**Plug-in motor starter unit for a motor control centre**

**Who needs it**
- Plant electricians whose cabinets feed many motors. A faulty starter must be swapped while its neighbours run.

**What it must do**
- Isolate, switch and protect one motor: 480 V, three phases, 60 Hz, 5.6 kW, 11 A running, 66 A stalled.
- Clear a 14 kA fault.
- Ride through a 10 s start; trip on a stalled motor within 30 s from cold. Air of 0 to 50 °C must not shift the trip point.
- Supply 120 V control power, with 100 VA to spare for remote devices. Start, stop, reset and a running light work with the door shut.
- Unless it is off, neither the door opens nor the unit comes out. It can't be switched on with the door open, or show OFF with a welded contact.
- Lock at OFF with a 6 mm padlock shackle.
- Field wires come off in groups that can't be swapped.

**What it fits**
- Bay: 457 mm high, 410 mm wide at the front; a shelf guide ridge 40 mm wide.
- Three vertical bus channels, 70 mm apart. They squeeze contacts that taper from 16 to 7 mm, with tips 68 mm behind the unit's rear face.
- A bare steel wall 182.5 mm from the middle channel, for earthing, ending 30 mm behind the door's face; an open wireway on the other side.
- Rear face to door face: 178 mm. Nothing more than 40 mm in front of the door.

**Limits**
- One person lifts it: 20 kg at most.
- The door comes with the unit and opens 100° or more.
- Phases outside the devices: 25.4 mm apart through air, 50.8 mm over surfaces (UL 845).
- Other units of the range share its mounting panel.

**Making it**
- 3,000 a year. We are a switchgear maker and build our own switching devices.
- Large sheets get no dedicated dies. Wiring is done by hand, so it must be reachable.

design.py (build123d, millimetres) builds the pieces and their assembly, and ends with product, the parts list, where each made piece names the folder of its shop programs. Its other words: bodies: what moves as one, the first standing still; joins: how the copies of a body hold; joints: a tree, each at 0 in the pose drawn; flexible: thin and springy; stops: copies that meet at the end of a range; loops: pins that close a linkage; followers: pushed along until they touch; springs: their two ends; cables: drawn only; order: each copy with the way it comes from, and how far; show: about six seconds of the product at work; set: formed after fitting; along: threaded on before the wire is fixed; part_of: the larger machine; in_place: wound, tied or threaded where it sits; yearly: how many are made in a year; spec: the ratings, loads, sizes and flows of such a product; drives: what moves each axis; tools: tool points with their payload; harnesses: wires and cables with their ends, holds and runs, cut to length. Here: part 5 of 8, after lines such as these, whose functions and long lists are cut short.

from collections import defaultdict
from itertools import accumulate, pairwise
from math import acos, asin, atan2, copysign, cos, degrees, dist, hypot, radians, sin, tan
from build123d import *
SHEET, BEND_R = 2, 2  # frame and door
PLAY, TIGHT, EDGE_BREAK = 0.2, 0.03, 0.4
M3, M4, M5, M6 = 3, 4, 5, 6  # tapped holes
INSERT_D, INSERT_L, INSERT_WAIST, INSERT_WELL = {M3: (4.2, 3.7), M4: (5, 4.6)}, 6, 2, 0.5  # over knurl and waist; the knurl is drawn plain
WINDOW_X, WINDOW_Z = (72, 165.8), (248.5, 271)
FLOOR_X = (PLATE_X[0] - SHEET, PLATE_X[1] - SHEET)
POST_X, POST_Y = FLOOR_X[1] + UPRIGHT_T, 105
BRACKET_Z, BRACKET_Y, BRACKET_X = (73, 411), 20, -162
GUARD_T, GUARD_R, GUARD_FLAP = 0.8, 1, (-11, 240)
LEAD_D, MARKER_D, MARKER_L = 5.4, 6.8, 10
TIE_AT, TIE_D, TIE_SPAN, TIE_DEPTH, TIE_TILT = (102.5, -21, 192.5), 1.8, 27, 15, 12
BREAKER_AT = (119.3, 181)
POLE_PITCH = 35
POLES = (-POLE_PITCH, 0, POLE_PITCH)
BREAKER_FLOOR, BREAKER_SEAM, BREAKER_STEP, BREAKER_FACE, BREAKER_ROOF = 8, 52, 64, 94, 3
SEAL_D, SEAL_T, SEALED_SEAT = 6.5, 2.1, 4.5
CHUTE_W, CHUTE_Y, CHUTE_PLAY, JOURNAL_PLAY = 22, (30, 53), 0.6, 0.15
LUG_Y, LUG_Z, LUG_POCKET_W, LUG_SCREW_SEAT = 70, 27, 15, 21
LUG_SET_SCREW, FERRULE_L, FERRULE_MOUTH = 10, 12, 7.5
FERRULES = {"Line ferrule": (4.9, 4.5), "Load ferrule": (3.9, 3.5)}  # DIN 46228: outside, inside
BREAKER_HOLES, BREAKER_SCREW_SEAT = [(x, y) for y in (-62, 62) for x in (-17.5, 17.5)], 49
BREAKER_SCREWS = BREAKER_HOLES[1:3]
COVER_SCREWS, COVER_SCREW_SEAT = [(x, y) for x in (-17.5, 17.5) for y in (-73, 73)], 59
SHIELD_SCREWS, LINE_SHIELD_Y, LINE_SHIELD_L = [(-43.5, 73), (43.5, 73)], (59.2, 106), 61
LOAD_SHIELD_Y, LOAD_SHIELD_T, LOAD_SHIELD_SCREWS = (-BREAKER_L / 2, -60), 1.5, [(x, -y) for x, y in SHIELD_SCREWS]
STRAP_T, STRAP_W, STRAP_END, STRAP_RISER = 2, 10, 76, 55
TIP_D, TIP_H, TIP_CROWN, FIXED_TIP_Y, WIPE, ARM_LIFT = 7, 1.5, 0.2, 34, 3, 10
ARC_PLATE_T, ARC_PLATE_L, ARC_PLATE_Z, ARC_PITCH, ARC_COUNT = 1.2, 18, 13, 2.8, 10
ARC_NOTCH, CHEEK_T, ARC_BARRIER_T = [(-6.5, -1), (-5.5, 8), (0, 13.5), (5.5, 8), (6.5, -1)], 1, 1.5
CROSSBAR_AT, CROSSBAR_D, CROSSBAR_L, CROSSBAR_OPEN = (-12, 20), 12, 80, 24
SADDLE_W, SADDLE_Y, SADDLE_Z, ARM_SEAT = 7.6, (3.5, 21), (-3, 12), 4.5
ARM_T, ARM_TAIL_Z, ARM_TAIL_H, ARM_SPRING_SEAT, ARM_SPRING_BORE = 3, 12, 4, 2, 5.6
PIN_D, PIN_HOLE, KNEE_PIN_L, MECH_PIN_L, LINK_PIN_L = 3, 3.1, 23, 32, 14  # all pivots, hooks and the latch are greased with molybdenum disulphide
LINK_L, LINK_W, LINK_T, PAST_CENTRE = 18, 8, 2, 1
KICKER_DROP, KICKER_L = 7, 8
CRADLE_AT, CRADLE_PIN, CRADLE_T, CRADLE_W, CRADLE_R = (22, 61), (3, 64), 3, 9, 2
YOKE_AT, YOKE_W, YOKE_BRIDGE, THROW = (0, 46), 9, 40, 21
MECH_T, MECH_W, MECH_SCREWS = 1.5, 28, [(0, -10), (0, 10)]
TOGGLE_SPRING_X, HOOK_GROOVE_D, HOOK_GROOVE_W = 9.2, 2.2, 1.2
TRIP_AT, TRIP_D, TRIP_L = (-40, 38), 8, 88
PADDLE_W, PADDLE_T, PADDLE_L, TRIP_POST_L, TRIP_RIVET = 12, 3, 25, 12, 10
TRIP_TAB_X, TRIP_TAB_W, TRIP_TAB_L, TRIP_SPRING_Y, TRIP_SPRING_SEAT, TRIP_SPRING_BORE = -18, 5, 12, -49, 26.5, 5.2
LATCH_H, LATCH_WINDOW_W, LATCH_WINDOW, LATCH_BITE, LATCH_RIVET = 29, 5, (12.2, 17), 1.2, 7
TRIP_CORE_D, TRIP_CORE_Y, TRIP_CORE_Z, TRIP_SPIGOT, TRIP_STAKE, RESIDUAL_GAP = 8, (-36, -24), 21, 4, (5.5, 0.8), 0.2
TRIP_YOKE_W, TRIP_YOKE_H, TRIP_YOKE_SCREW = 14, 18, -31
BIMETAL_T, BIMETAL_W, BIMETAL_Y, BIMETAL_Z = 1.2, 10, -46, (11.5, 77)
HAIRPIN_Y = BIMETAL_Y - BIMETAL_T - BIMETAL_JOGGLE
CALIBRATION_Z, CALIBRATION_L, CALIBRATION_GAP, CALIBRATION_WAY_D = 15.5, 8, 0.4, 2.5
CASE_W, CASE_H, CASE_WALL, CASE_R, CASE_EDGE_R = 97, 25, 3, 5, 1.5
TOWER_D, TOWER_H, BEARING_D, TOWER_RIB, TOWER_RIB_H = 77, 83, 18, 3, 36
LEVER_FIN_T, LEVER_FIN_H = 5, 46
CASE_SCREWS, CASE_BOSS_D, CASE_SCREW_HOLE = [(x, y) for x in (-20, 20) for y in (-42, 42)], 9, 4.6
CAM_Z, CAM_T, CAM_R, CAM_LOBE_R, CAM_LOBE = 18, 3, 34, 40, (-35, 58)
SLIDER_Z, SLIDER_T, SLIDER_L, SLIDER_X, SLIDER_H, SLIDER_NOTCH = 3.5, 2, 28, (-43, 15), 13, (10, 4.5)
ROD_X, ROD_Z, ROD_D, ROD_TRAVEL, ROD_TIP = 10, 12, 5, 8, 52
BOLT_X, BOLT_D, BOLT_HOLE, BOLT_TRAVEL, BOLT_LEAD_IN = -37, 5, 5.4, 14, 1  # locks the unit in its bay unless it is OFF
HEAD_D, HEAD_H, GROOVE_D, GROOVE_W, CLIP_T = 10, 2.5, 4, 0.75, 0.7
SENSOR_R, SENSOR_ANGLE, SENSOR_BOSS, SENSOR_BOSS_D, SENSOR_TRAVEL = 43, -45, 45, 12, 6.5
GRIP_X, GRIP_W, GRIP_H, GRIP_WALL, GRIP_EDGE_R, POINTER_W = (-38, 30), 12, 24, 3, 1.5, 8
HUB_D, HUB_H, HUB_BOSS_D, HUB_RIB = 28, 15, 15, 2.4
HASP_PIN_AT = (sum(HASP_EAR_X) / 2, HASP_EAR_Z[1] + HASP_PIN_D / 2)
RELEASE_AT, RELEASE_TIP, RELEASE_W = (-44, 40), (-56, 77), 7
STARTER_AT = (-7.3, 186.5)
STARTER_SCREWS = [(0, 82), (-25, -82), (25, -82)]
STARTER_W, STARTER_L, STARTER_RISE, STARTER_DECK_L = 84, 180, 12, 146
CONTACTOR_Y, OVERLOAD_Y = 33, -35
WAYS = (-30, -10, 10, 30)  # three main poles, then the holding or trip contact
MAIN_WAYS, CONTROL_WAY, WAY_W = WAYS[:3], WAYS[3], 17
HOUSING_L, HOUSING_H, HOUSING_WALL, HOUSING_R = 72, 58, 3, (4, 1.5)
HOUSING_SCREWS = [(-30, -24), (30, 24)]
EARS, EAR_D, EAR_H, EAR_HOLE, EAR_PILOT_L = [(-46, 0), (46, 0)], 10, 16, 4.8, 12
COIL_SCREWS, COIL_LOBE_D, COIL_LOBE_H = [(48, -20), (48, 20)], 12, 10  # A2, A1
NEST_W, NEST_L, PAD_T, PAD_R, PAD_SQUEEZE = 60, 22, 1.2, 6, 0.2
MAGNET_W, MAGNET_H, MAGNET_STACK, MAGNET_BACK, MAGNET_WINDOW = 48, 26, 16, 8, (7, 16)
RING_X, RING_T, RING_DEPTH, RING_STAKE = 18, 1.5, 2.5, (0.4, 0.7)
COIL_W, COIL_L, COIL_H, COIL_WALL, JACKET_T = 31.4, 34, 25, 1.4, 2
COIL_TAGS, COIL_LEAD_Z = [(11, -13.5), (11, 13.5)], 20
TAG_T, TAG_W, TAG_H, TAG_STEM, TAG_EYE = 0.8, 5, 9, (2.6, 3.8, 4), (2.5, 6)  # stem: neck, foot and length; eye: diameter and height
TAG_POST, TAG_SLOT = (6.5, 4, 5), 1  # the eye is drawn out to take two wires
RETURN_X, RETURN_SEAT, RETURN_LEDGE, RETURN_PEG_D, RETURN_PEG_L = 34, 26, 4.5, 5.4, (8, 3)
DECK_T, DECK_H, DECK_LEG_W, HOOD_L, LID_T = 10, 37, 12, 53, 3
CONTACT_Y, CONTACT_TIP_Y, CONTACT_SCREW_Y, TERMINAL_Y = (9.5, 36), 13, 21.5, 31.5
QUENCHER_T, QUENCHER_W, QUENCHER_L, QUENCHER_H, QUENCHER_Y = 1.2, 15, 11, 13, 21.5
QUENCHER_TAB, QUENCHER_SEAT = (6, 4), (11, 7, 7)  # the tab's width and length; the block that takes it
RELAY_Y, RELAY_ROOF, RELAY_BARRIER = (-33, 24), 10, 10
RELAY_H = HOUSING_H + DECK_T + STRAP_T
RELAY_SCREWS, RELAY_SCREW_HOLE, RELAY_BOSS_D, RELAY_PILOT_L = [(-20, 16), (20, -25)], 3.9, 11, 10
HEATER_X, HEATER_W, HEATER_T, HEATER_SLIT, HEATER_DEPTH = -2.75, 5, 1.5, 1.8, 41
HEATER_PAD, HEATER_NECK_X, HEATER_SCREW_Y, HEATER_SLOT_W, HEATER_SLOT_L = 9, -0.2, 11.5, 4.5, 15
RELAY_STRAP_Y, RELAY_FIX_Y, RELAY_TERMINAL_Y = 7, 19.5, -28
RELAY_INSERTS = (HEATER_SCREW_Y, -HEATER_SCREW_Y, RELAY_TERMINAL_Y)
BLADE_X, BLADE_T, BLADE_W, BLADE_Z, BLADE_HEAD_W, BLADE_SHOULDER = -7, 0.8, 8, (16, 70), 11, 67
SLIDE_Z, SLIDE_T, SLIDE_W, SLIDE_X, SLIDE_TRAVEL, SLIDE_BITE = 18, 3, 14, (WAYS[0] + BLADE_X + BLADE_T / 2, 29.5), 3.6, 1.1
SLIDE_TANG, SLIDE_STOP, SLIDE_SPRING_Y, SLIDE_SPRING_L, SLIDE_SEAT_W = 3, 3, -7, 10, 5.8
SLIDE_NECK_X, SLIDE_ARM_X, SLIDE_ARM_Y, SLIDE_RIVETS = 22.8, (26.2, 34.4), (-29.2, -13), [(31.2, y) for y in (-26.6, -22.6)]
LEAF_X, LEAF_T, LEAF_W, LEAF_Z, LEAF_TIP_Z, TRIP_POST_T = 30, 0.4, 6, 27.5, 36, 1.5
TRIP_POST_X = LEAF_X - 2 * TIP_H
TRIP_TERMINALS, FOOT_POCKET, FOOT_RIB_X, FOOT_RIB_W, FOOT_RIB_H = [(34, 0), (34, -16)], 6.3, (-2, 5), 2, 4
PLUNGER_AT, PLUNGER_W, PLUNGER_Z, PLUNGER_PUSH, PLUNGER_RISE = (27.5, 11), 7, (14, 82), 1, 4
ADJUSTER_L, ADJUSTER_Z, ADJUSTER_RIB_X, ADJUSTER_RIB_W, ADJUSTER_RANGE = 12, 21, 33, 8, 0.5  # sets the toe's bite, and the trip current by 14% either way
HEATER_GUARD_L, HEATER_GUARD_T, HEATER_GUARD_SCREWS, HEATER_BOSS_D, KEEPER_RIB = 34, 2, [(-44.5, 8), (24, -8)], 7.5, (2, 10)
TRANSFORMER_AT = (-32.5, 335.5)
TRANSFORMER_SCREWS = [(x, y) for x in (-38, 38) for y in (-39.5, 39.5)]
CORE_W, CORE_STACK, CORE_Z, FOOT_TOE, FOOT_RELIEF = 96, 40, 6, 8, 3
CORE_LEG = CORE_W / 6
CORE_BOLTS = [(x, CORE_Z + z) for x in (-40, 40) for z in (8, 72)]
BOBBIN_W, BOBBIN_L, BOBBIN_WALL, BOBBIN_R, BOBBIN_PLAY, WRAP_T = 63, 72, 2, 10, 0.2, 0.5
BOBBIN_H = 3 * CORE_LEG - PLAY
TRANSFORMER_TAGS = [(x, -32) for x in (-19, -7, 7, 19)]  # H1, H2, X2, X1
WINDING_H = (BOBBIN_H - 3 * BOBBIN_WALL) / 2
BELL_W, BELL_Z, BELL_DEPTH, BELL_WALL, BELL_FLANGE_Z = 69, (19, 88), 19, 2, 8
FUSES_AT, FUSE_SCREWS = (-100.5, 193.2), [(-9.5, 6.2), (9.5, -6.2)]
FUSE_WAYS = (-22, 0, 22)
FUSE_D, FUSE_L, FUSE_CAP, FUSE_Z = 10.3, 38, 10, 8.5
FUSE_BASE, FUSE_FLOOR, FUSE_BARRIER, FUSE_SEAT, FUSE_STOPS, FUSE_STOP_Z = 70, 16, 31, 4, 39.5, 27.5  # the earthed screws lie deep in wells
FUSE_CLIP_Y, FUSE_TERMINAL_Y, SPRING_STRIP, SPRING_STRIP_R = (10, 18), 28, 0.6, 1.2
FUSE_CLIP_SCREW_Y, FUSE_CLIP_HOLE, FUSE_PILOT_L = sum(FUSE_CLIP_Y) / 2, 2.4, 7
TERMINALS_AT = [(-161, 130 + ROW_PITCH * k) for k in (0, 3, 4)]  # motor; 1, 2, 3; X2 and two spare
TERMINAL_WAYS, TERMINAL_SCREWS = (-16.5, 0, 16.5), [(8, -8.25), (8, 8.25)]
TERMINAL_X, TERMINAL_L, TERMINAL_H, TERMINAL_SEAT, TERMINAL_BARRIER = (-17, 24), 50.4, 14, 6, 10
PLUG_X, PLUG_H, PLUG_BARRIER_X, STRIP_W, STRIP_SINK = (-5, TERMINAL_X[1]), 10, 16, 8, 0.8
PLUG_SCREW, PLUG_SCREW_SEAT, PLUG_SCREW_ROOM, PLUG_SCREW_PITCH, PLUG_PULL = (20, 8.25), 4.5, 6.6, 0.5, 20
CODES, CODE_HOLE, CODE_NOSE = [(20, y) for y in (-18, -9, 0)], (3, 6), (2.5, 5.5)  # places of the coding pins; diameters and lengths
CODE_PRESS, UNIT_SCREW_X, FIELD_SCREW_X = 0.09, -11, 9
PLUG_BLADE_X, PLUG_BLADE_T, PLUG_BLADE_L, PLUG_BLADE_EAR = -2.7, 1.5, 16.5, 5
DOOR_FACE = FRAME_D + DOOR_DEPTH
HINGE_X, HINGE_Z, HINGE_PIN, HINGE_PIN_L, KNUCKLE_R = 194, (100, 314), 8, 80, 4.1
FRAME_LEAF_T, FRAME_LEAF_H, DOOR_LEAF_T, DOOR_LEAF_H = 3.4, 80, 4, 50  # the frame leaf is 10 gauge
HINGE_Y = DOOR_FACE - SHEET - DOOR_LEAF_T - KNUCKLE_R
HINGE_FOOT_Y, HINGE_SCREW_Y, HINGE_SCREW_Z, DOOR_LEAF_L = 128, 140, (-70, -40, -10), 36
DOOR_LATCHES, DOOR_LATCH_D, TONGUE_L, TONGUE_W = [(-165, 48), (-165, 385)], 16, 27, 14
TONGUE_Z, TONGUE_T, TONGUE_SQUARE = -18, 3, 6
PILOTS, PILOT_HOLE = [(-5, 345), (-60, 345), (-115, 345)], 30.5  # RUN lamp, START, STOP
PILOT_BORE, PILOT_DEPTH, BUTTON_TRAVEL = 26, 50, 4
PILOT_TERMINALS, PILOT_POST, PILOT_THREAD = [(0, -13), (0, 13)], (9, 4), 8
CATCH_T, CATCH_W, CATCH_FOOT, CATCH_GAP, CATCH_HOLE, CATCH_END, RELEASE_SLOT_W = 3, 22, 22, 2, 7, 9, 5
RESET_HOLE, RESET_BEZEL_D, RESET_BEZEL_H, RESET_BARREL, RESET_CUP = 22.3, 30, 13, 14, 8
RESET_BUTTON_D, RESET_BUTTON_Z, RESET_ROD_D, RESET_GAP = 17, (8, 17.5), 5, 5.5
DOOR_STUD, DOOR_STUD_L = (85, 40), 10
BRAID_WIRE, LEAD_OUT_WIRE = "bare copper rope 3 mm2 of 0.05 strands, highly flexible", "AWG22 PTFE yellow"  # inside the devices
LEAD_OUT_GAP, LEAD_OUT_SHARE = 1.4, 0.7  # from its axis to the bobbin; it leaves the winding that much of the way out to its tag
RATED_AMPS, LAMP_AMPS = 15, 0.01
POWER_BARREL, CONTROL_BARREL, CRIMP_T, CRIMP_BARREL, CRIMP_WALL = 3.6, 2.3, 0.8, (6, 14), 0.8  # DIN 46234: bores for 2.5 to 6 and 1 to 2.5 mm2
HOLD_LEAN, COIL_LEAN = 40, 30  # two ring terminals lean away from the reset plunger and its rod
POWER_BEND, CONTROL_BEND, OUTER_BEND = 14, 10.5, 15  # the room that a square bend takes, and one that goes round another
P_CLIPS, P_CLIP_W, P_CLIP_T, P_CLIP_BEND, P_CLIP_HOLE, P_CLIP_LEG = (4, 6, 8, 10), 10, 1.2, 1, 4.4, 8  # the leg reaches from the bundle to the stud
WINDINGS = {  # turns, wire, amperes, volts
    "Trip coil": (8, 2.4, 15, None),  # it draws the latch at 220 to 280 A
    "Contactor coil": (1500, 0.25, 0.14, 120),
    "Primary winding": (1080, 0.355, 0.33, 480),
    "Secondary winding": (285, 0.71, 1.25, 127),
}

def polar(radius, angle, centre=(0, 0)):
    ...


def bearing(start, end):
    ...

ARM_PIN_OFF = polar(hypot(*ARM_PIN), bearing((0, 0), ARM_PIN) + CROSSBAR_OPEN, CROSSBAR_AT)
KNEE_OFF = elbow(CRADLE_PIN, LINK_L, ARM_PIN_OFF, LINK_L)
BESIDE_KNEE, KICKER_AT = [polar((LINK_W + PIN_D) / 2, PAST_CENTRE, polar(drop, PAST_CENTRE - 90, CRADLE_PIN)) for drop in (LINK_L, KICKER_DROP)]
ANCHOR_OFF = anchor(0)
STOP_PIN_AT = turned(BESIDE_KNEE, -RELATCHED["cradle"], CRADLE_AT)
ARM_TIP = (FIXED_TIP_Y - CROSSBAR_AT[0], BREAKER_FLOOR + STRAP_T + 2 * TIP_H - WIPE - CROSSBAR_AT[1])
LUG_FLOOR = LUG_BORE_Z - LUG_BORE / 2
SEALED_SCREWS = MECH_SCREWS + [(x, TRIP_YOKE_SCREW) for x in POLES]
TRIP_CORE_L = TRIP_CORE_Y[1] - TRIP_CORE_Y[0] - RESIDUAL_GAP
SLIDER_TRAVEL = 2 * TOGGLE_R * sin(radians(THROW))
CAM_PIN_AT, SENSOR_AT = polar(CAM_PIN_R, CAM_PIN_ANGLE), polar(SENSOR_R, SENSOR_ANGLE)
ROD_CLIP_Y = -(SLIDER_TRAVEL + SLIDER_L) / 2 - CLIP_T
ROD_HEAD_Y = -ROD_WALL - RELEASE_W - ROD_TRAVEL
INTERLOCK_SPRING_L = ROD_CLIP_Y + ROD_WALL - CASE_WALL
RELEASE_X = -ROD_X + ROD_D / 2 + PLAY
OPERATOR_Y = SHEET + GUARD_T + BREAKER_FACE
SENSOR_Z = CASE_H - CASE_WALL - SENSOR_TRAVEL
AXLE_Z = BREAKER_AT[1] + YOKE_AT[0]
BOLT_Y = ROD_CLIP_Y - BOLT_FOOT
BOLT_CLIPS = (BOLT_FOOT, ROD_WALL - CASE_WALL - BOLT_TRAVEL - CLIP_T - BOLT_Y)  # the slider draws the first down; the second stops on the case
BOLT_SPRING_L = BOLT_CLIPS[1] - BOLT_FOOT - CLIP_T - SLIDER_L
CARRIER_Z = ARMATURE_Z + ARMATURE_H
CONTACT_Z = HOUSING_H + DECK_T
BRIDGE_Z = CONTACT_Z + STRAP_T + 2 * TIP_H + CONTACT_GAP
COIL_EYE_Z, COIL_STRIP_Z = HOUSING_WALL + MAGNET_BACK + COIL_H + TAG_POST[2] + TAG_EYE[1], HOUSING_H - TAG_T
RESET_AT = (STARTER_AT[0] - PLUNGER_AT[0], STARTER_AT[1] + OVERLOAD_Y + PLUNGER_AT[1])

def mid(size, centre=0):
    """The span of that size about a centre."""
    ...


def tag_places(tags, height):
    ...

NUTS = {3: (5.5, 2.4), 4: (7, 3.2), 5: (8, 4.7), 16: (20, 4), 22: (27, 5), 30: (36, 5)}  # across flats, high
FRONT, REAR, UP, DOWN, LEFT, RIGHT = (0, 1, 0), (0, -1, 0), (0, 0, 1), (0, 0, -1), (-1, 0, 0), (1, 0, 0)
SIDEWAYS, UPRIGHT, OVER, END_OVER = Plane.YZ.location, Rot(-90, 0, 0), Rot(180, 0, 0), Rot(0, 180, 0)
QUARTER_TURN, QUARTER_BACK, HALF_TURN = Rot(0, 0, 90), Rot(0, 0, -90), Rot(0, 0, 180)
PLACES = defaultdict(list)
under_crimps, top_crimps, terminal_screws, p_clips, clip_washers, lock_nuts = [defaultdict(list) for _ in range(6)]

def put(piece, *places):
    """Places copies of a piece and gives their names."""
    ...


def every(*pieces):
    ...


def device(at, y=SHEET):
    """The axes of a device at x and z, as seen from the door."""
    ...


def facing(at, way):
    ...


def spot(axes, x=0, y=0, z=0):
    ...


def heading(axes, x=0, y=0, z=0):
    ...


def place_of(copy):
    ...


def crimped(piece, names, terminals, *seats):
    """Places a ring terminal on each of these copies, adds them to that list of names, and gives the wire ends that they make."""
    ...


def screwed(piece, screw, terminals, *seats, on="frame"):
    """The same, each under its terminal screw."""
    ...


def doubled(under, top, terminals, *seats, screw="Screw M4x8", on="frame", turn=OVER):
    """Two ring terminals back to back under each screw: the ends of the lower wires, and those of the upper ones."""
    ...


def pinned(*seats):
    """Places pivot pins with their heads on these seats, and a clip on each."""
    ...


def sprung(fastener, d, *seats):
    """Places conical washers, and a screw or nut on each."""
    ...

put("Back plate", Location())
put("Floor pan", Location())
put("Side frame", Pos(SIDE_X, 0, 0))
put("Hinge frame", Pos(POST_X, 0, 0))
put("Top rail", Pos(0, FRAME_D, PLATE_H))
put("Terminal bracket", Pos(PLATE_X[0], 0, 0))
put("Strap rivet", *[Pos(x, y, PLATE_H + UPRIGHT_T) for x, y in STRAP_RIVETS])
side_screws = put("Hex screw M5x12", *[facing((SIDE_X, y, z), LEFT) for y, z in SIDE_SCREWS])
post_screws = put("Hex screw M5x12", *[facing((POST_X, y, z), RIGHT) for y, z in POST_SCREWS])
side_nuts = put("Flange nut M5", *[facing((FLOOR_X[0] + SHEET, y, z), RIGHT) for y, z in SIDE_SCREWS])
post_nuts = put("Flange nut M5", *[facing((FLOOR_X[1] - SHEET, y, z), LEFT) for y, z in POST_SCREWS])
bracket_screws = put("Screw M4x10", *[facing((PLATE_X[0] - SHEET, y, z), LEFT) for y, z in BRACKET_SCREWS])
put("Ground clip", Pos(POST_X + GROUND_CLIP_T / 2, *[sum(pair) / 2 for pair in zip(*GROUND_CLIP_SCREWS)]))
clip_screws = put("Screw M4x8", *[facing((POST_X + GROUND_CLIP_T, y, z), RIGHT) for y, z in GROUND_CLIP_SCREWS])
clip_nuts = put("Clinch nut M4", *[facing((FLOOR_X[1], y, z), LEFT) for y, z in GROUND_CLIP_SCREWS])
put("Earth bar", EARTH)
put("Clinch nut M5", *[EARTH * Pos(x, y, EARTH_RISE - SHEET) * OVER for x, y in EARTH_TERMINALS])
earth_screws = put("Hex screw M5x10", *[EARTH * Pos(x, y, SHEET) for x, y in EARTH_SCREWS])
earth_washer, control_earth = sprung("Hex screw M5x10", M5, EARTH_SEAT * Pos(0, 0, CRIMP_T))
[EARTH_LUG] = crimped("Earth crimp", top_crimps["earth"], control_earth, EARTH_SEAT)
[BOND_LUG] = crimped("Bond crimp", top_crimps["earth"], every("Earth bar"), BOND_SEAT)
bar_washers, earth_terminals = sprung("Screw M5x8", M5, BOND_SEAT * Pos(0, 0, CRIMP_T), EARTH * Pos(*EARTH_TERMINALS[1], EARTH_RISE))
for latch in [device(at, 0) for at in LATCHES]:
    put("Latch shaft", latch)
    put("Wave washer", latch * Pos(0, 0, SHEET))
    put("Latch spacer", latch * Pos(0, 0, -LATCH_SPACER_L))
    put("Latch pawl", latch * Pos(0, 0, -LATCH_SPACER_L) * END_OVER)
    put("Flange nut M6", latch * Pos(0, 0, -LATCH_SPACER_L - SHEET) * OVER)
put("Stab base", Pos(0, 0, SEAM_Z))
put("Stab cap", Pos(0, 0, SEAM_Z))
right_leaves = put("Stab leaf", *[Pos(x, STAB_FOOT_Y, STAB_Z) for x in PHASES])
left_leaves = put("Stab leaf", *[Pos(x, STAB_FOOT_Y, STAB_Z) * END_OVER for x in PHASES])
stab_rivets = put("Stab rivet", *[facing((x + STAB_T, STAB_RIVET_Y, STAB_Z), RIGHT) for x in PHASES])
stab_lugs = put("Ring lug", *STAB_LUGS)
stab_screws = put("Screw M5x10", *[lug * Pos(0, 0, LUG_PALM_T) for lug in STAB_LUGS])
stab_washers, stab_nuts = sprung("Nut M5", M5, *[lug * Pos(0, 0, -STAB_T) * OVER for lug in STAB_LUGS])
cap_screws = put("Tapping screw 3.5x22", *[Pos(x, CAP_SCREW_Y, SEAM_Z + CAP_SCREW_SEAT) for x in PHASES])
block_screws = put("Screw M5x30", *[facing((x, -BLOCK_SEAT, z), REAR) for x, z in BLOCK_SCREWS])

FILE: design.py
put("Window guard", Pos(sum(WINDOW_X) / 2, 0, WINDOW_Z[0]))

# Breaker, OFF
BREAKER = device(BREAKER_AT, SHEET + GUARD_T)


def across(at, x=0, angle=0):
    """Axes across the breaker at the point (Y, Z), turned by an angle."""
    return BREAKER * SIDEWAYS * Pos(*at, x) * Rot(0, 0, angle)


put("Breaker base", BREAKER)
put("Breaker cover", BREAKER * Pos(0, 0, BREAKER_SEAM))
cover_screws = put("Tapping screw 3.5x16", *[BREAKER * Pos(x, y, COVER_SCREW_SEAT) for x, y in COVER_SCREWS])
breaker_screws = put("Screw M4x55", *[BREAKER * Pos(x, y, BREAKER_SCREW_SEAT) for x, y in BREAKER_SCREWS])
put("Line shield", BREAKER * Pos(0, 0, BREAKER_STEP))
shield_screws = put("Tapping screw 2.9x9.5", *[BREAKER * Pos(x, y, BREAKER_STEP + GUARD_T) for x, y in SHIELD_SCREWS])
put("Load shield", BREAKER * Pos(0, 0, BREAKER_STEP))
shield_screws += put("Tapping screw 2.9x9.5", *[BREAKER * Pos(x, y, BREAKER_STEP + LOAD_SHIELD_T) for x, y in LOAD_SHIELD_SCREWS])
LINE_LUGS = [BREAKER * Pos(x, LUG_Y, LUG_Z) for x in POLES]
LOAD_LUGS = [BREAKER * Pos(x, -LUG_Y, LUG_Z) * HALF_TURN for x in POLES]
put("Line strap", *LINE_LUGS)
put("Load strap", *LOAD_LUGS)
put("Breaker lug", *LINE_LUGS, *LOAD_LUGS)
for lugs, (ferrule, (outside, _)) in zip((LINE_LUGS, LOAD_LUGS), FERRULES.items()):
    put(ferrule, *[lug * Pos(0, FERRULE_MOUTH, LUG_FLOOR + outside / 2) * Rot(90, 0, 0) for lug in lugs])
    put("Lug set screw", *[lug * Pos(0, 0, LUG_FLOOR + outside + LUG_SET_SCREW) for lug in lugs])
lug_washers, lug_screws = sprung("Screw M4x12", M4, *[lug * Pos(0, 0, LUG_SCREW_SEAT - LUG_Z) * OVER for lug in LINE_LUGS + LOAD_LUGS])
line_tips = put("Contact tip", *[BREAKER * Pos(x, FIXED_TIP_Y, BREAKER_FLOOR + STRAP_T) for x in POLES])
put("Breaker bimetal", *[BREAKER * Pos(x, BIMETAL_Y, CALIBRATION_Z) * Rot(90, 0, 0) for x in POLES])
put("Breaker heater", *[BREAKER * Pos(x, HAIRPIN_Y, 0) * Rot(90, 0, 0) for x in POLES])
calibration_nuts = put("Nut M3", *[bimetal * Pos(0, 0, BIMETAL_T) * QUARTER_TURN for bimetal in PLACES["Breaker bimetal"]])
put("Calibration screw", *[BREAKER * Pos(x, TRIP_AT[0] - PADDLE_T - CALIBRATION_GAP - CALIBRATION_L, CALIBRATION_Z) * Rot(90, 0, 0) for x in POLES])
arc_plates = [put("Arc plate", *[BREAKER * Pos(x, CHUTE_Y[0], ARC_PLATE_Z + ARC_PITCH * k) for k in range(ARC_COUNT)]) for x in POLES]
arc_cheeks = [put("Arc cheek", *[across((CHUTE_Y[0], BREAKER_FLOOR), u) for u in mid(CHUTE_W - CHEEK_T, x)]) for x in POLES]
put("Arc barrier", *[BREAKER * Pos(x, CHUTE_Y[1], BREAKER_FLOOR) * Rot(90, 0, 0) for x in POLES])
CROSSBAR = BREAKER * Pos(0, *CROSSBAR_AT) * Rot(CROSSBAR_OPEN, 0, 0)
put("Crossbar", CROSSBAR)
put("Contact arm", *[CROSSBAR * Pos(x, 0, 0) * SIDEWAYS for x in POLES])

put("Arm spring", *[CROSSBAR * Pos(x, 0, ARM_SPRING_SEAT) for x in POLES])
arm_tips = put("Contact tip", *[CROSSBAR * Pos(x, *ARM_TIP) * OVER for x in POLES])
arm_pins, arm_clips = pinned(*[across(ARM_PIN_OFF) * turn * Pos(0, 0, POLE_PITCH + SADDLE_W / 2) for turn in (END_OVER, Location())])
upper_pin, upper_clip = pinned(across(CRADLE_PIN, SADDLE_W / 2))
put("Link pin", across(ARM_PIN_OFF, -LINK_PIN_L / 2))
upper_links = put("Toggle link", *[across(KNEE_OFF, x, bearing(KNEE_OFF, CRADLE_PIN)) for x in mid(SADDLE_W - LINK_T)])
lower_links = put("Toggle link", *[across(ARM_PIN_OFF, x, bearing(ARM_PIN_OFF, KNEE_OFF)) for x in mid(SADDLE_W + LINK_T + 2 * PLAY)])
put("Knee pin", across(KNEE_OFF))
[anchor_pin] = put("Anchor pin", across(ANCHOR_OFF))
cradle_pin, stop_pin = put("Mechanism pin", *[across(at, -MECH_PIN_L / 2) for at in (CRADLE_AT, STOP_PIN_AT)])
put("Kicker pin", across(KICKER_AT, -KICKER_L / 2))
put("Yoke stud", across(YOKE_AT, MECH_W / 2), across(YOKE_AT, -MECH_W / 2) * OVER)
put("Mechanism frame", BREAKER)
put("Cradle", BREAKER * SIDEWAYS)
put("Cradle spacer", *[across(CRADLE_AT) * turn * Pos(0, 0, (CRADLE_T + PLAY) / 2) for turn in (Location(), OVER)])
YOKE = BREAKER * Pos(0, *YOKE_AT) * Rot(THROW, 0, 0)
put("Handle yoke", YOKE)
put("Breaker toggle", YOKE * SIDEWAYS)
toggle_screw = put("Tapping screw 2.9x9.5", YOKE * Pos(0, 0, YOKE_BRIDGE) * OVER)
TOGGLE_SPRINGS = [across(KNEE_OFF, x, bearing(KNEE_OFF, ANCHOR_OFF)) * SIDEWAYS for x in mid(2 * TOGGLE_SPRING_X)]
put("Toggle spring", *[spring * Pos(0, 0, PIN_D / 2) for spring in TOGGLE_SPRINGS])
frame_screws = put("Screw M3x6", *[BREAKER * Pos(x, y, SEALED_SEAT) * OVER for x, y in MECH_SCREWS])
TRIP = BREAKER * Pos(0, *TRIP_AT)
put("Trip bar", TRIP)
put("Trip latch", TRIP * Pos(0, MECH_T, 0) * Rot(90, 0, 0))
put("Trip armature", *[TRIP * Pos(x, MECH_T, 0) * Rot(90, 0, 0) for x in POLES])
put("Trip rivet", *[TRIP * Pos(x, MECH_T, z) * Rot(-90, 0, 0) for x, z in [(0, LATCH_RIVET), *[(x, -TRIP_RIVET) for x in POLES]]])
put("Trip spring", BREAKER * Pos(TRIP_TAB_X, TRIP_SPRING_Y, TRIP_SPRING_SEAT))
put("Trip yoke", *[BREAKER * Pos(x, TRIP_CORE_Y[1], BREAKER_FLOOR) for x in POLES])
TRIP_COILS = [BREAKER * Pos(x, TRIP_CORE_Y[1], TRIP_CORE_Z) * Rot(90, 0, 0) for x in POLES]
put("Trip core", *TRIP_COILS)
put("Trip coil", *TRIP_COILS)
put("Pole shim", *[coil * Pos(0, 0, TRIP_CORE_L) for coil in TRIP_COILS])
yoke_screws = put("Screw M3x6", *[BREAKER * Pos(x, TRIP_YOKE_SCREW, SEALED_SEAT) * OVER for x in POLES])
put("Screw seal", *[BREAKER * Pos(x, y) for x, y in SEALED_SCREWS])

# Rotary operator, OFF
OPERATOR = device((BREAKER_AT[0], AXLE_Z), OPERATOR_Y)
put("Operator case", OPERATOR)
case_screws = put("Tapping screw 3.5x32", *[OPERATOR * Pos(x, y, CASE_H) for x, y in CASE_SCREWS])
HANDLE = OPERATOR * Pos(0, 0, TOWER_H + PLAY)
put("Handle", HANDLE)
put("Padlock hasp", HANDLE * Rot(90, 0, 0))
put("Hasp pin", HANDLE * Rot(90, 0, 0) * Pos(*HASP_PIN_AT))
put("Hasp spring", HANDLE * Pos(HASP_PIN_AT[0], 0, GRIP_WALL))
put("Handle axle", OPERATOR * Pos(0, 0, CAM_Z))
put("Operator cam", OPERATOR * Pos(0, 0, CAM_Z))
put("Cam pin", OPERATOR * Pos(*CAM_PIN_AT, CAM_Z) * OVER)
put("Cam washer", OPERATOR * Pos(0, 0, CAM_Z - 1))
cam_screw, handle_screw = put("Locking screw M4x10", OPERATOR * Pos(0, 0, CAM_Z - 1) * OVER, HANDLE * Pos(0, 0, HUB_H))
put("Operator slider", OPERATOR * Pos(0, -SLIDER_TRAVEL / 2, SLIDER_Z))
put("Guide rod", OPERATOR * Pos(ROD_X, -CASE_W / 2, ROD_Z) * UPRIGHT)
guide_clip = put("E-clip", OPERATOR * Pos(ROD_X, CASE_W / 2, ROD_Z) * UPRIGHT * QUARTER_TURN)
put("Interlock rod", OPERATOR * Pos(-ROD_X, ROD_HEAD_Y, ROD_Z) * UPRIGHT)
put("Door plunger", OPERATOR * Pos(*SENSOR_AT, SENSOR_Z))
ROD_SPRING = OPERATOR * Pos(-ROD_X, ROD_CLIP_Y - INTERLOCK_SPRING_L, ROD_Z) * UPRIGHT
SENSOR_SPRING = OPERATOR * Pos(*SENSOR_AT, SENSOR_BOSS)
rod_spring, sensor_spring = put("Interlock spring", ROD_SPRING, SENSOR_SPRING)
rod_clip, sensor_clip = put("E-clip", ROD_SPRING * Pos(0, 0, INTERLOCK_SPRING_L) * Rot(0, 0, -90), SENSOR_SPRING * Pos(0, 0, INTERLOCK_SPRING_L) * HALF_TURN)
BOLT = OPERATOR * Pos(BOLT_X, BOLT_Y, ROD_Z) * UPRIGHT
put("Shelf bolt", BOLT)
bolt_clips = put("E-clip", *[BOLT * Pos(0, 0, z) * Rot(0, 0, -90) for z in BOLT_CLIPS])
put("Bolt spring", BOLT * Pos(0, 0, BOLT_CLIPS[1] - BOLT_SPRING_L))
RELEASE = OPERATOR * Pos(RELEASE_X, *RELEASE_AT) * SIDEWAYS
put("Release lever", RELEASE)
release_pin, release_clip = pinned(RELEASE * Pos(0, 0, SHEET + LEVER_FIN_T + PLAY / 2))

STARTER = device(STARTER_AT)
CONTACTOR, RELAY = STARTER * Pos(0, CONTACTOR_Y, STARTER_RISE), STARTER * Pos(0, OVERLOAD_Y, STARTER_RISE)
put("Starter plate", STARTER)
starter_screws = put("Hex screw M5x10", *[STARTER * Pos(x, y, SHEET) for x, y in STARTER_SCREWS])
put("Contactor housing", CONTACTOR)
housing_screws = put("Locking screw M4x8", *[CONTACTOR * Pos(x, y, HOUSING_WALL) for x, y in HOUSING_SCREWS])
housing_nuts = put("Clinch nut M4", *[CONTACTOR * Pos(x, y, -SHEET) * OVER for x, y in HOUSING_SCREWS])
put("Magnet pad", CONTACTOR * Pos(0, 0, HOUSING_WALL + PAD_SQUEEZE - PAD_T))
put("Contactor magnet", CONTACTOR * Pos(0, 0, HOUSING_WALL))
RING = Pos((MAGNET_W / 2 + RING_X + RING_T) / 2, 0, HOUSING_WALL + MAGNET_H - RING_DEPTH)
put("Shading ring", CONTACTOR * RING, CONTACTOR * HALF_TURN * RING)
COIL = CONTACTOR * Pos(0, 0, HOUSING_WALL + MAGNET_BACK)
put("Coil bobbin", COIL)
put("Contactor coil", COIL * Pos(0, 0, COIL_WALL))
put("Coil jacket", *PLACES["Contactor coil"])
coil_tags = put("Coil tag", *[COIL * tag for tag in tag_places(COIL_TAGS, COIL_H)])
put("Coil terminal", *[CONTACTOR * Pos(x, y, COIL_STRIP_Z) for x, y in COIL_SCREWS])
coil_inserts = put("Insert M4", *[terminal * Pos(0, 0, -INSERT_L) for terminal in PLACES["Coil terminal"]])
COIL_SEATS = [terminal * Pos(0, 0, TAG_T) * Rot(0, 0, turn) for terminal, turn in zip(PLACES["Coil terminal"], (COIL_LEAN - 90, 90))]
[A_2] = screwed("Control crimp", "Screw M4x6", ["Coil terminal-1"], COIL_SEATS[0])
[A_1], [A_1_LINK] = doubled("Control crimp", "Control crimp", ["Coil terminal-2"], COIL_SEATS[1])
put("Contactor armature", CONTACTOR * Pos(0, 0, CARRIER_Z) * OVER)
put("Contact carrier", CONTACTOR * Pos(0, 0, CARRIER_Z))
put("Armature spring", *PLACES["Contact carrier"])
put("Return spring", *[CONTACTOR * Pos(x, 0, RETURN_SEAT) for x in mid(2 * RETURN_X)])
put("Contact deck", CONTACTOR * Pos(0, 0, HOUSING_H))
ARC_COVER = CONTACTOR * Pos(0, 0, HOUSING_H + DECK_H)
put("Arc cover", ARC_COVER)
put("Arc quencher", *[ARC_COVER * Pos(x, 0, 0) * turn * Pos(0, QUENCHER_Y, -QUENCHER_SEAT[2]) for x in MAIN_WAYS for turn in (Location(), HALF_TURN)])
deck_screws = put("Tapping screw 3.5x50", *[ARC_COVER * Pos(x, y, LID_T) for x, y in EARS])
CONTACTS = [CONTACTOR * Pos(x, 0, CONTACT_Z) * turn for turn in (Location(), HALF_TURN) for x in WAYS]  # line side, then load side
fixed_contacts = put("Fixed contact", *CONTACTS)
fixed_tips = put("Contact tip", *[contact * Pos(0, CONTACT_TIP_Y, STRAP_T) for contact in CONTACTS])
contact_screws = put("Tapping screw 2.9x9.5", *[contact * Pos(0, CONTACT_SCREW_Y, STRAP_T) for contact in CONTACTS])
deck_inserts = put("Insert M4", *[contact * Pos(0, TERMINAL_Y, -INSERT_L) for contact in CONTACTS])
CONTACT_SEATS = [contact * Pos(0, TERMINAL_Y, STRAP_T) * QUARTER_TURN for contact in CONTACTS]
TAPS, TAPPED_LINE = doubled("Control crimp", "Power crimp", fixed_contacts[:2], *CONTACT_SEATS[:2])
LINE = TAPPED_LINE + screwed("Power crimp", "Screw M4x8", [fixed_contacts[2]], CONTACT_SEATS[2])
HOLD_3, HOLD_2 = screwed("Control crimp", "Screw M4x8", fixed_contacts[3::4], CONTACT_SEATS[3], CONTACT_SEATS[7] * Rot(0, 0, HOLD_LEAN))
link_washers, link_screws = sprung("Screw M4x10", M4, *[contact * Pos(0, TERMINAL_Y, 2 * STRAP_T) for contact in CONTACTS[4:7]])
put("Contact bridge", *[CONTACTOR * Pos(x, 0, BRIDGE_Z) for x in WAYS])
put("Bridge spring", *[CONTACTOR * Pos(x, 0, BRIDGE_Z + STRAP_T) for x in WAYS])
bridge_tips = [put("Contact tip", *[CONTACTOR * Pos(x, y, BRIDGE_Z) * OVER for y in (CONTACT_TIP_Y, -CONTACT_TIP_Y)]) for x in WAYS]
put("Relay case", RELAY)
put("Relay cover", RELAY)
relay_screws = put("Tapping screw 3.5x13", *[RELAY * Pos(x, y, -SHEET) * OVER for x, y in RELAY_SCREWS])
RELAY_WAYS = [RELAY * Pos(x, 0, RELAY_H) for x in MAIN_WAYS]
relay_inserts = put("Insert M4", *[way * Pos(0, y, -INSERT_L) for way in RELAY_WAYS for y in RELAY_INSERTS])
put("Relay link", *RELAY_WAYS)
put("Relay terminal", *RELAY_WAYS)
put("Overload heater", *[way * Pos(0, 0, STRAP_T) for way in RELAY_WAYS])
strap_screws = put("Tapping screw 2.9x9.5", *[way * Pos(0, y, STRAP_T) for way in RELAY_WAYS for y in mid(2 * RELAY_FIX_Y)])
heater_washers, heater_screws = sprung("Screw M4x10", M4, *[way * Pos(0, y, STRAP_T + HEATER_T) for way in RELAY_WAYS for y in mid(2 * HEATER_SCREW_Y)])
MOTOR = screwed("Power crimp", "Screw M4x8", every("Relay terminal"), *[way * Pos(0, RELAY_TERMINAL_Y, STRAP_T) * Rot(0, 0, -90) for way in RELAY_WAYS])
put("Relay bimetal", *[RELAY * Pos(x + BLADE_X, 0, BLADE_Z[0]) * SIDEWAYS for x in MAIN_WAYS])
put("Heater guard", RELAY * Pos(0, 0, RELAY_H + RELAY_BARRIER))
guard_screws = put("Tapping screw 2.9x9.5", *[RELAY * Pos(x, y, RELAY_H + RELAY_BARRIER + HEATER_GUARD_T) for x, y in HEATER_GUARD_SCREWS])
put("Trip slide", RELAY * Pos(0, 0, SLIDE_Z))
put("Compensating bimetal", *PLACES["Trip slide"])
put("Slide rivet", *[RELAY * Pos(x, y, SLIDE_Z + SLIDE_T) for x, y in SLIDE_RIVETS])
put("Slide spring", RELAY * Pos(SLIDE_X[1], SLIDE_SPRING_Y, SLIDE_Z + SLIDE_T / 2) * SIDEWAYS)
put("Trip leaf", RELAY * Pos(*TRIP_TERMINALS[0], RELAY_H - RELAY_ROOF))
put("Trip post", RELAY * Pos(*TRIP_TERMINALS[1], RELAY_H - RELAY_ROOF))
leaf_tip, post_tip = put("Contact tip", RELAY * Pos(LEAF_X, 0, LEAF_TIP_Z) * Rot(0, -90, 0), RELAY * Pos(TRIP_POST_X, 0, LEAF_TIP_Z) * Rot(0, 90, 0))
trip_studs = put("Screw M3x20", *[RELAY * Pos(*at, RELAY_H - RELAY_ROOF - t) * OVER for at, t in zip(TRIP_TERMINALS, (LEAF_T, TRIP_POST_T))])
trip_washers, trip_nuts = sprung("Nut M3", M3, *[RELAY * Pos(x, y, RELAY_H) for x, y in TRIP_TERMINALS])  # make fixed studs of the screws
TRIP_SEATS = [place_of(nut) * Pos(0, 0, NUTS[M3][1]) for nut in trip_nuts]
[TRIP_IN] = screwed("Trip crimp", "Nut M3", trip_studs[:1], TRIP_SEATS[0])
[TRIP_OUT], [TRIP_ONWARD] = doubled("Trip crimp", "Trip crimp", trip_studs[1:], TRIP_SEATS[1], screw="Nut M3")
put("Relay adjusting screw", RELAY * Pos(PLUNGER_AT[0] + PLUNGER_W / 2 + ADJUSTER_L, PLUNGER_AT[1], ADJUSTER_Z) * SIDEWAYS)
put("Reset plunger", RELAY * Pos(*PLUNGER_AT, PLUNGER_Z[0]))
put("Plunger spring", RELAY * Pos(*PLUNGER_AT, LID_T))

# Transformer, fuses, terminal blocks
TRANSFORMER = device(TRANSFORMER_AT)
BOBBIN = TRANSFORMER * Pos(0, 0, CORE_Z + CORE_LEG)
put("Core E", TRANSFORMER * Pos(0, 0, CORE_Z))
put("Core I", TRANSFORMER * Pos(0, 0, CORE_Z + 4 * CORE_LEG))
put("Transformer bobbin", BOBBIN)
transformer_tags = put("Coil tag", *[BOBBIN * tag for tag in tag_places(TRANSFORMER_TAGS, BOBBIN_H)])
put("Primary winding", BOBBIN * Pos(0, 0, BOBBIN_WALL))
put("Secondary winding", BOBBIN * Pos(0, 0, 2 * BOBBIN_WALL + WINDING_H))
put("Winding wrap", *PLACES["Primary winding"], *PLACES["Secondary winding"])
put("Transformer foot", *[TRANSFORMER * turn * Pos(0, CORE_STACK / 2, 0) for turn in (Location(), HALF_TURN)])
put("End bell", *[foot * Pos(0, SHEET, 0) for foot in PLACES["Transformer foot"]])
CORE_SEATS = [[bell * Pos(x, BELL_WALL, z) * UPRIGHT for x, z in CORE_BOLTS] for bell in PLACES["End bell"]]
core_screws = put("Screw M4x55", *CORE_SEATS[0])
core_washers, core_nuts = sprung("Nut M4", M4, *CORE_SEATS[1])
transformer_screws = put("Hex screw M5x10", *[TRANSFORMER * Pos(x, y, SHEET) for x, y in TRANSFORMER_SCREWS])
FUSES = device(FUSES_AT)
FUSE_CLIPS = [FUSES * Pos(x, 0, FUSE_FLOOR) * turn for turn in (Location(), HALF_TURN) for x in FUSE_WAYS]
put("Fuse base", FUSES)
put("Fuse clip", *FUSE_CLIPS)
put("Tapping screw 2.2x6.5", *[clip * Pos(0, FUSE_CLIP_SCREW_Y, SPRING_STRIP) for clip in FUSE_CLIPS])
fuse_inserts = put("Insert M4", *[clip * Pos(0, FUSE_TERMINAL_Y, -INSERT_L) for clip in FUSE_CLIPS])
FUSE_SEATS = [clip * Pos(0, FUSE_TERMINAL_Y, SPRING_STRIP) * QUARTER_TURN for clip in FUSE_CLIPS]
FUSE_ENDS = screwed("Control crimp", "Screw M4x6", every("Fuse clip"), *FUSE_SEATS)
FUSE_TOPS, FUSE_FEET = FUSE_ENDS[:3], FUSE_ENDS[3:]
fuse_screws = put("Screw M4x12", *[FUSES * Pos(x, y, FUSE_SEAT) for x, y in FUSE_SCREWS])
put("Primary fuse", *[FUSES * Pos(x, 0, FUSE_FLOOR + FUSE_Z) * UPRIGHT for x in FUSE_WAYS[:2]])
put("Secondary fuse", FUSES * Pos(FUSE_WAYS[2], 0, FUSE_FLOOR + FUSE_Z) * UPRIGHT)
BLOCKS = [device(at, BRACKET_Y) for at in TERMINALS_AT]
SOCKET_Z, PLUG_Z = TERMINAL_H - STRIP_SINK, TERMINAL_H + PLUG_H - STRIP_SINK
SOCKETS = [block * Pos(0, y, SOCKET_Z) for block in BLOCKS for y in TERMINAL_WAYS]

BLADES = [block * Pos(0, y, PLUG_Z) for block in BLOCKS for y in TERMINAL_WAYS]
put("Terminal base", *BLOCKS)
put("Terminal plug", *[block * Pos(0, 0, TERMINAL_H) for block in BLOCKS])
put("Terminal socket", *SOCKETS)
put("Terminal blade", *BLADES)
base_screws = put("Screw M4x12", *[block * Pos(x, y, TERMINAL_SEAT) for block in BLOCKS for x, y in TERMINAL_SCREWS])
bracket_nuts = put("Clinch nut M4", *[block * Pos(x, y, -SHEET) * OVER for block in BLOCKS for x, y in TERMINAL_SCREWS])
socket_inserts = put("Insert M4", *[socket * Pos(UNIT_SCREW_X, 0, -INSERT_L) for socket in SOCKETS])
SOCKET_SEATS = [socket * Pos(UNIT_SCREW_X, 0, SPRING_STRIP) * HALF_TURN for socket in SOCKETS]
MOTOR_OUT = screwed("Power crimp", "Screw M4x6", every("Terminal socket")[:3], *SOCKET_SEATS[:3])
(T_1, T_2, T_3, T_X2), DOOR_FEEDS = doubled("Control crimp", "Control crimp", every("Terminal socket")[3:7], *SOCKET_SEATS[3:7], on="unit")
spare_terminals = put("Screw M4x6", *SOCKET_SEATS[7:])
plug_inserts = put("Insert M4", *[blade * Pos(FIELD_SCREW_X, 0, -INSERT_L) for blade in BLADES])
field_terminals = put("Screw M4x6", *[blade * Pos(FIELD_SCREW_X, 0, PLUG_BLADE_T) for blade in BLADES])
base_codes = put("Coding pin", *[block * Pos(*code, TERMINAL_H) for block, code in zip(BLOCKS, CODES)])
plug_codes = [put("Coding pin", *[block * Pos(*at, TERMINAL_H) * OVER for at in CODES if at != code]) for block, code in zip(BLOCKS, CODES)]
put("Insert M3", *[block * Pos(*PLUG_SCREW, TERMINAL_H - INSERT_L) for block in BLOCKS])
plug_screws = put("Screw M3x10", *[block * Pos(*PLUG_SCREW, TERMINAL_H + PLUG_SCREW_SEAT) for block in BLOCKS])
plug_parts = [[codes, *[names[3 * k:3 * k + 3] for names in (plug_inserts, every("Terminal blade"), field_terminals)]] for k, codes in enumerate(plug_codes)]

# Door, shut
put("Door", Pos(0, DOOR_FACE, 0))
HINGES = [Pos(HINGE_X, HINGE_Y, z) for z in HINGE_Z]
put("Frame leaf", *HINGES)
put("Door leaf", *HINGES)
put("Hinge pin", *[hinge * Pos(0, 0, DOOR_LEAF_H) for hinge in HINGES])
hinge_screws, hinge_nuts = [put(piece, *[facing((x, HINGE_SCREW_Y, z + down), way) for z in HINGE_Z for down in HINGE_SCREW_Z])
                            for piece, x, way in (("Hex screw M5x12", POST_X + FRAME_LEAF_T, RIGHT), ("Flange nut M5", FLOOR_X[1], LEFT))]
put("Door catch", Pos(BREAKER_AT[0] + ROD_X, DOOR_FACE - SHEET, AXLE_Z + ROD_TIP + CATCH_GAP))
for latch in [device(at, DOOR_FACE) for at in DOOR_LATCHES]:
    put("Door latch housing", latch)
    put("Door latch stud", latch)
    put("Door latch tongue", latch)
    put("Door latch nut", latch * Pos(0, 0, -SHEET) * OVER)
tongue_screws = put("Locking screw M4x8", *[latch * Pos(0, 0, TONGUE_Z - TONGUE_T) * OVER for latch in PLACES["Door latch stud"]])
STUD = device(DOOR_STUD, DOOR_FACE - SHEET) * OVER
put("Earth stud", STUD)
[STUD_END] = crimped("Power crimp", top_crimps["stud"], every("Earth stud"), STUD * Pos(0, 0, 1) * HALF_TURN)
stud_washer, stud_nut = sprung("Nut M4", M4, STUD * Pos(0, 0, 1 + CRIMP_T))
LAMP, START, STOP = [device(at, DOOR_FACE) for at in PILOTS]
for name, pilot in (("Lamp", LAMP), ("Start", START), ("Stop", STOP)):
    put(f"{name} barrel", pilot)
    put(f"{name} cap", pilot)
    put(f"{name} block", pilot)
    put("Pilot nut", pilot * Pos(0, 0, -SHEET) * OVER)
LAMP_SEATS, START_SEATS, STOP_SEATS = [[pilot * Pos(x, y, -PILOT_DEPTH) * END_OVER for x, y in PILOT_TERMINALS] for pilot in (LAMP, START, STOP)]
STOP_2, STOP_1 = screwed("Control crimp", "Screw M4x6", 2 * every("Stop block"), STOP_SEATS[0], STOP_SEATS[1] * QUARTER_TURN, on="door")
START_3, LAMP_X2 = screwed("Control crimp", "Screw M4x6", every("Start block", "Lamp block"), START_SEATS[0] * QUARTER_BACK,
                           LAMP_SEATS[1] * QUARTER_TURN, on="door")
(START_LINK, LAMP_3), (START_2, LAMP_LINK) = doubled("Control crimp", "Control crimp", every("Start block", "Lamp block"), START_SEATS[1] * QUARTER_TURN,
                                                     LAMP_SEATS[0] * QUARTER_BACK, on="door", turn=QUARTER_TURN * OVER)
RESET = device(RESET_AT, DOOR_FACE)
put("Reset bezel", RESET)
put("Reset nut", RESET * Pos(0, 0, -SHEET) * OVER)
put("Reset button", RESET * Pos(0, 0, RESET_BUTTON_Z[0]))
put("Reset rod", RESET)
put("Reset spring", RESET * Pos(0, 0, -RESET_CUP))
reset_clip = put("E-clip", RESET * Pos(0, 0, -RESET_BARREL - CLIP_T))



HARNESSES = []
TWINE = "#d9cfa0 twine"
COIL_AMPS, PRIMARY_AMPS, CONTROL_AMPS = [WINDINGS[name][2] for name in ("Contactor coil", "Primary winding", "Secondary winding")]
BUTTON_AMPS = round(COIL_AMPS + LAMP_AMPS, 2)


def harness(name, after, ends, *wires, **holds):
    """Begins a harness, to which the runs that follow belong. A wire is its net, its two ends, its size and its amperes."""
    HARNESSES.append({"name": name, "after": after, "ends": ends, "holds": holds, "runs": [],
                      "wires": [[net, f"{start}.1", f"{end}.1", *rating] for net, start, end, *rating in wires]})


def numbered(name, ends):
    return {name.format(k): end for k, end in enumerate(ends, 1)}


def where(name):
    """The place of an end or a hold."""
    return Vector({**HARNESSES[-1]["ends"], **HARNESSES[-1]["holds"]}[name]["at"])


def ahead(name, far):
    """The point that far out of an end."""
    return where(name) + Vector(HARNESSES[-1]["ends"][name]["out"]) * far


def beside(name, way, bend=CONTROL_BEND):
    """The nearest corner on that side of a clip."""
    return where(name) + Vector(way) * (P_CLIP_W / 2 + bend)


def corner(last, to):
    """A corner is a point, or the coordinates that change."""
    return Vector([to.get(axis, was) for axis, was in zip("xyz", last)] if isinstance(to, dict) else to)


def run(*way, dressed=True, **more):
    """A run through ends, holds and corners. A dressed one is bent by hand and takes its length from them; a loop has its length among them."""
    via, last = [], None
    for each in way:
        if isinstance(each, str):
            last = where(each)
        elif not isinstance(each, int):
            last = corner(last, each)
            each = list(last)
        via.append(each)
    HARNESSES[-1]["runs"].append({"via": via, "dressed": dressed, **more})
    return via


def tied(*way):
    run(*way, cover="ties")


def breakout(name, at, along):
    HARNESSES[-1]["holds"][name] = {"at": list(at), "along": along}
    return name


def comb(names, along, bend, *corners):
    """The wires of a row of ends take the same corners, and join a bundle one after the other. Gives the last breakout."""
    def way(name):
        return list(accumulate(corners, corner, initial=where(name)))[1:]

    joins = [breakout(f"at {name}", way(name)[-1] + Vector(along) * bend, along) for name in names[1:]]
    for name, join in zip(names, [joins[0], *joins]):
        run(name, *way(name), join)
    for pair in pairwise(joins):
        tied(*pair)
    return joins[-1]


def single(name, after, net, size, amps, ends, *corners):
    """A harness of one wire."""
    start, end = ends
    harness(name, after, ends, (net, start, end, size, amps))
    run(start, *corners, end)


def end_on(copy, by, axes, at, out, **more):
    return {"on": copy, "by": by, "at": spot(axes, *at), "out": heading(axes, *out), **more}


def ferruled(ferrule, lug):
    return end_on(lug, "ferrule", place_of(ferrule), (0, 0, 0), DOWN, drawn=ferrule)


def soldered(tag, height, side=1, **more):
    return end_on(tag, "solder", place_of(tag), (0, height, side * TAG_T / 2), (0, 0, side), **more)


def tangents(points):
    chords = [(Vector(b) - Vector(a)).normalized() for a, b in pairwise(points)]
    return [chords[0], *[(a + b).normalized() for a, b in pairwise(chords)], chords[-1]]


def eased(points):
    """These points and more between them, on a smooth curve."""
    curve = []
    for (start, leaving), (end, arriving) in pairwise(zip(map(Vector, points), tangents(points))):
        span = (end - start).length
        arc, count = Bezier(start, start + leaving * span / 3, end - arriving * span / 3, end), max(1, int(span / MARKER_L))
        curve += [arc @ (k / count) for k in range(count)]
    return [*curve, points[-1]]


def marked(lead, k):
    """The place of a marker on a line lead, midway between that point of its way up the plate and the next."""
    start, end = map(Vector, lead[k:k + 2])
    return facing((start + end) / 2, end - start) * Pos(0, 0, -MARKER_L / 2)


def cord(d, *points):
    points = [spot(Pos(TIE_AT) * Rot(0, TIE_TILT, 0), *point) for point in points]
    return {"d": d, "finish": TWINE, "through": [["frame", point, list(way)] for point, way in zip(points, tangents(points))]}


def lead_out(name, net, amps, cover, tag, axes, at, length, depth, height, level):
    """From under a winding's cover, which lies that deep in the bobbin, up over the flanges to the neck of its tag."""
    (x, y), side, rim = at, copysign(1, at[1]), length / 2 + LEAD_OUT_GAP
    ends = {"winding": end_on(cover, "lead", axes, (x * LEAD_OUT_SHARE, side * (length / 2 - depth), level), (0, *polar(1, 90 - side * 45))),
            name: soldered(tag, LEAD_OUT_GAP, -side)}
    single(f"Lead-out {name}", cover, net, LEAD_OUT_WIRE, amps, ends, spot(axes, x * LEAD_OUT_SHARE, side * rim, level + depth + LEAD_OUT_GAP),
           spot(axes, x, side * rim, height + TAG_POST[2] + LEAD_OUT_GAP))


def pole_link(name, after, kind, d, amps, ends, *way, **more):
    """A conductor without a jacket inside a pole of the breaker."""
    start, end = ends
    harness(name, after, ends)
    HARNESSES[-1]["cables"] = [{"kind": kind, "d": d, "from": start, "to": end, "amps": amps}]
    run(start, *way, end, **more)
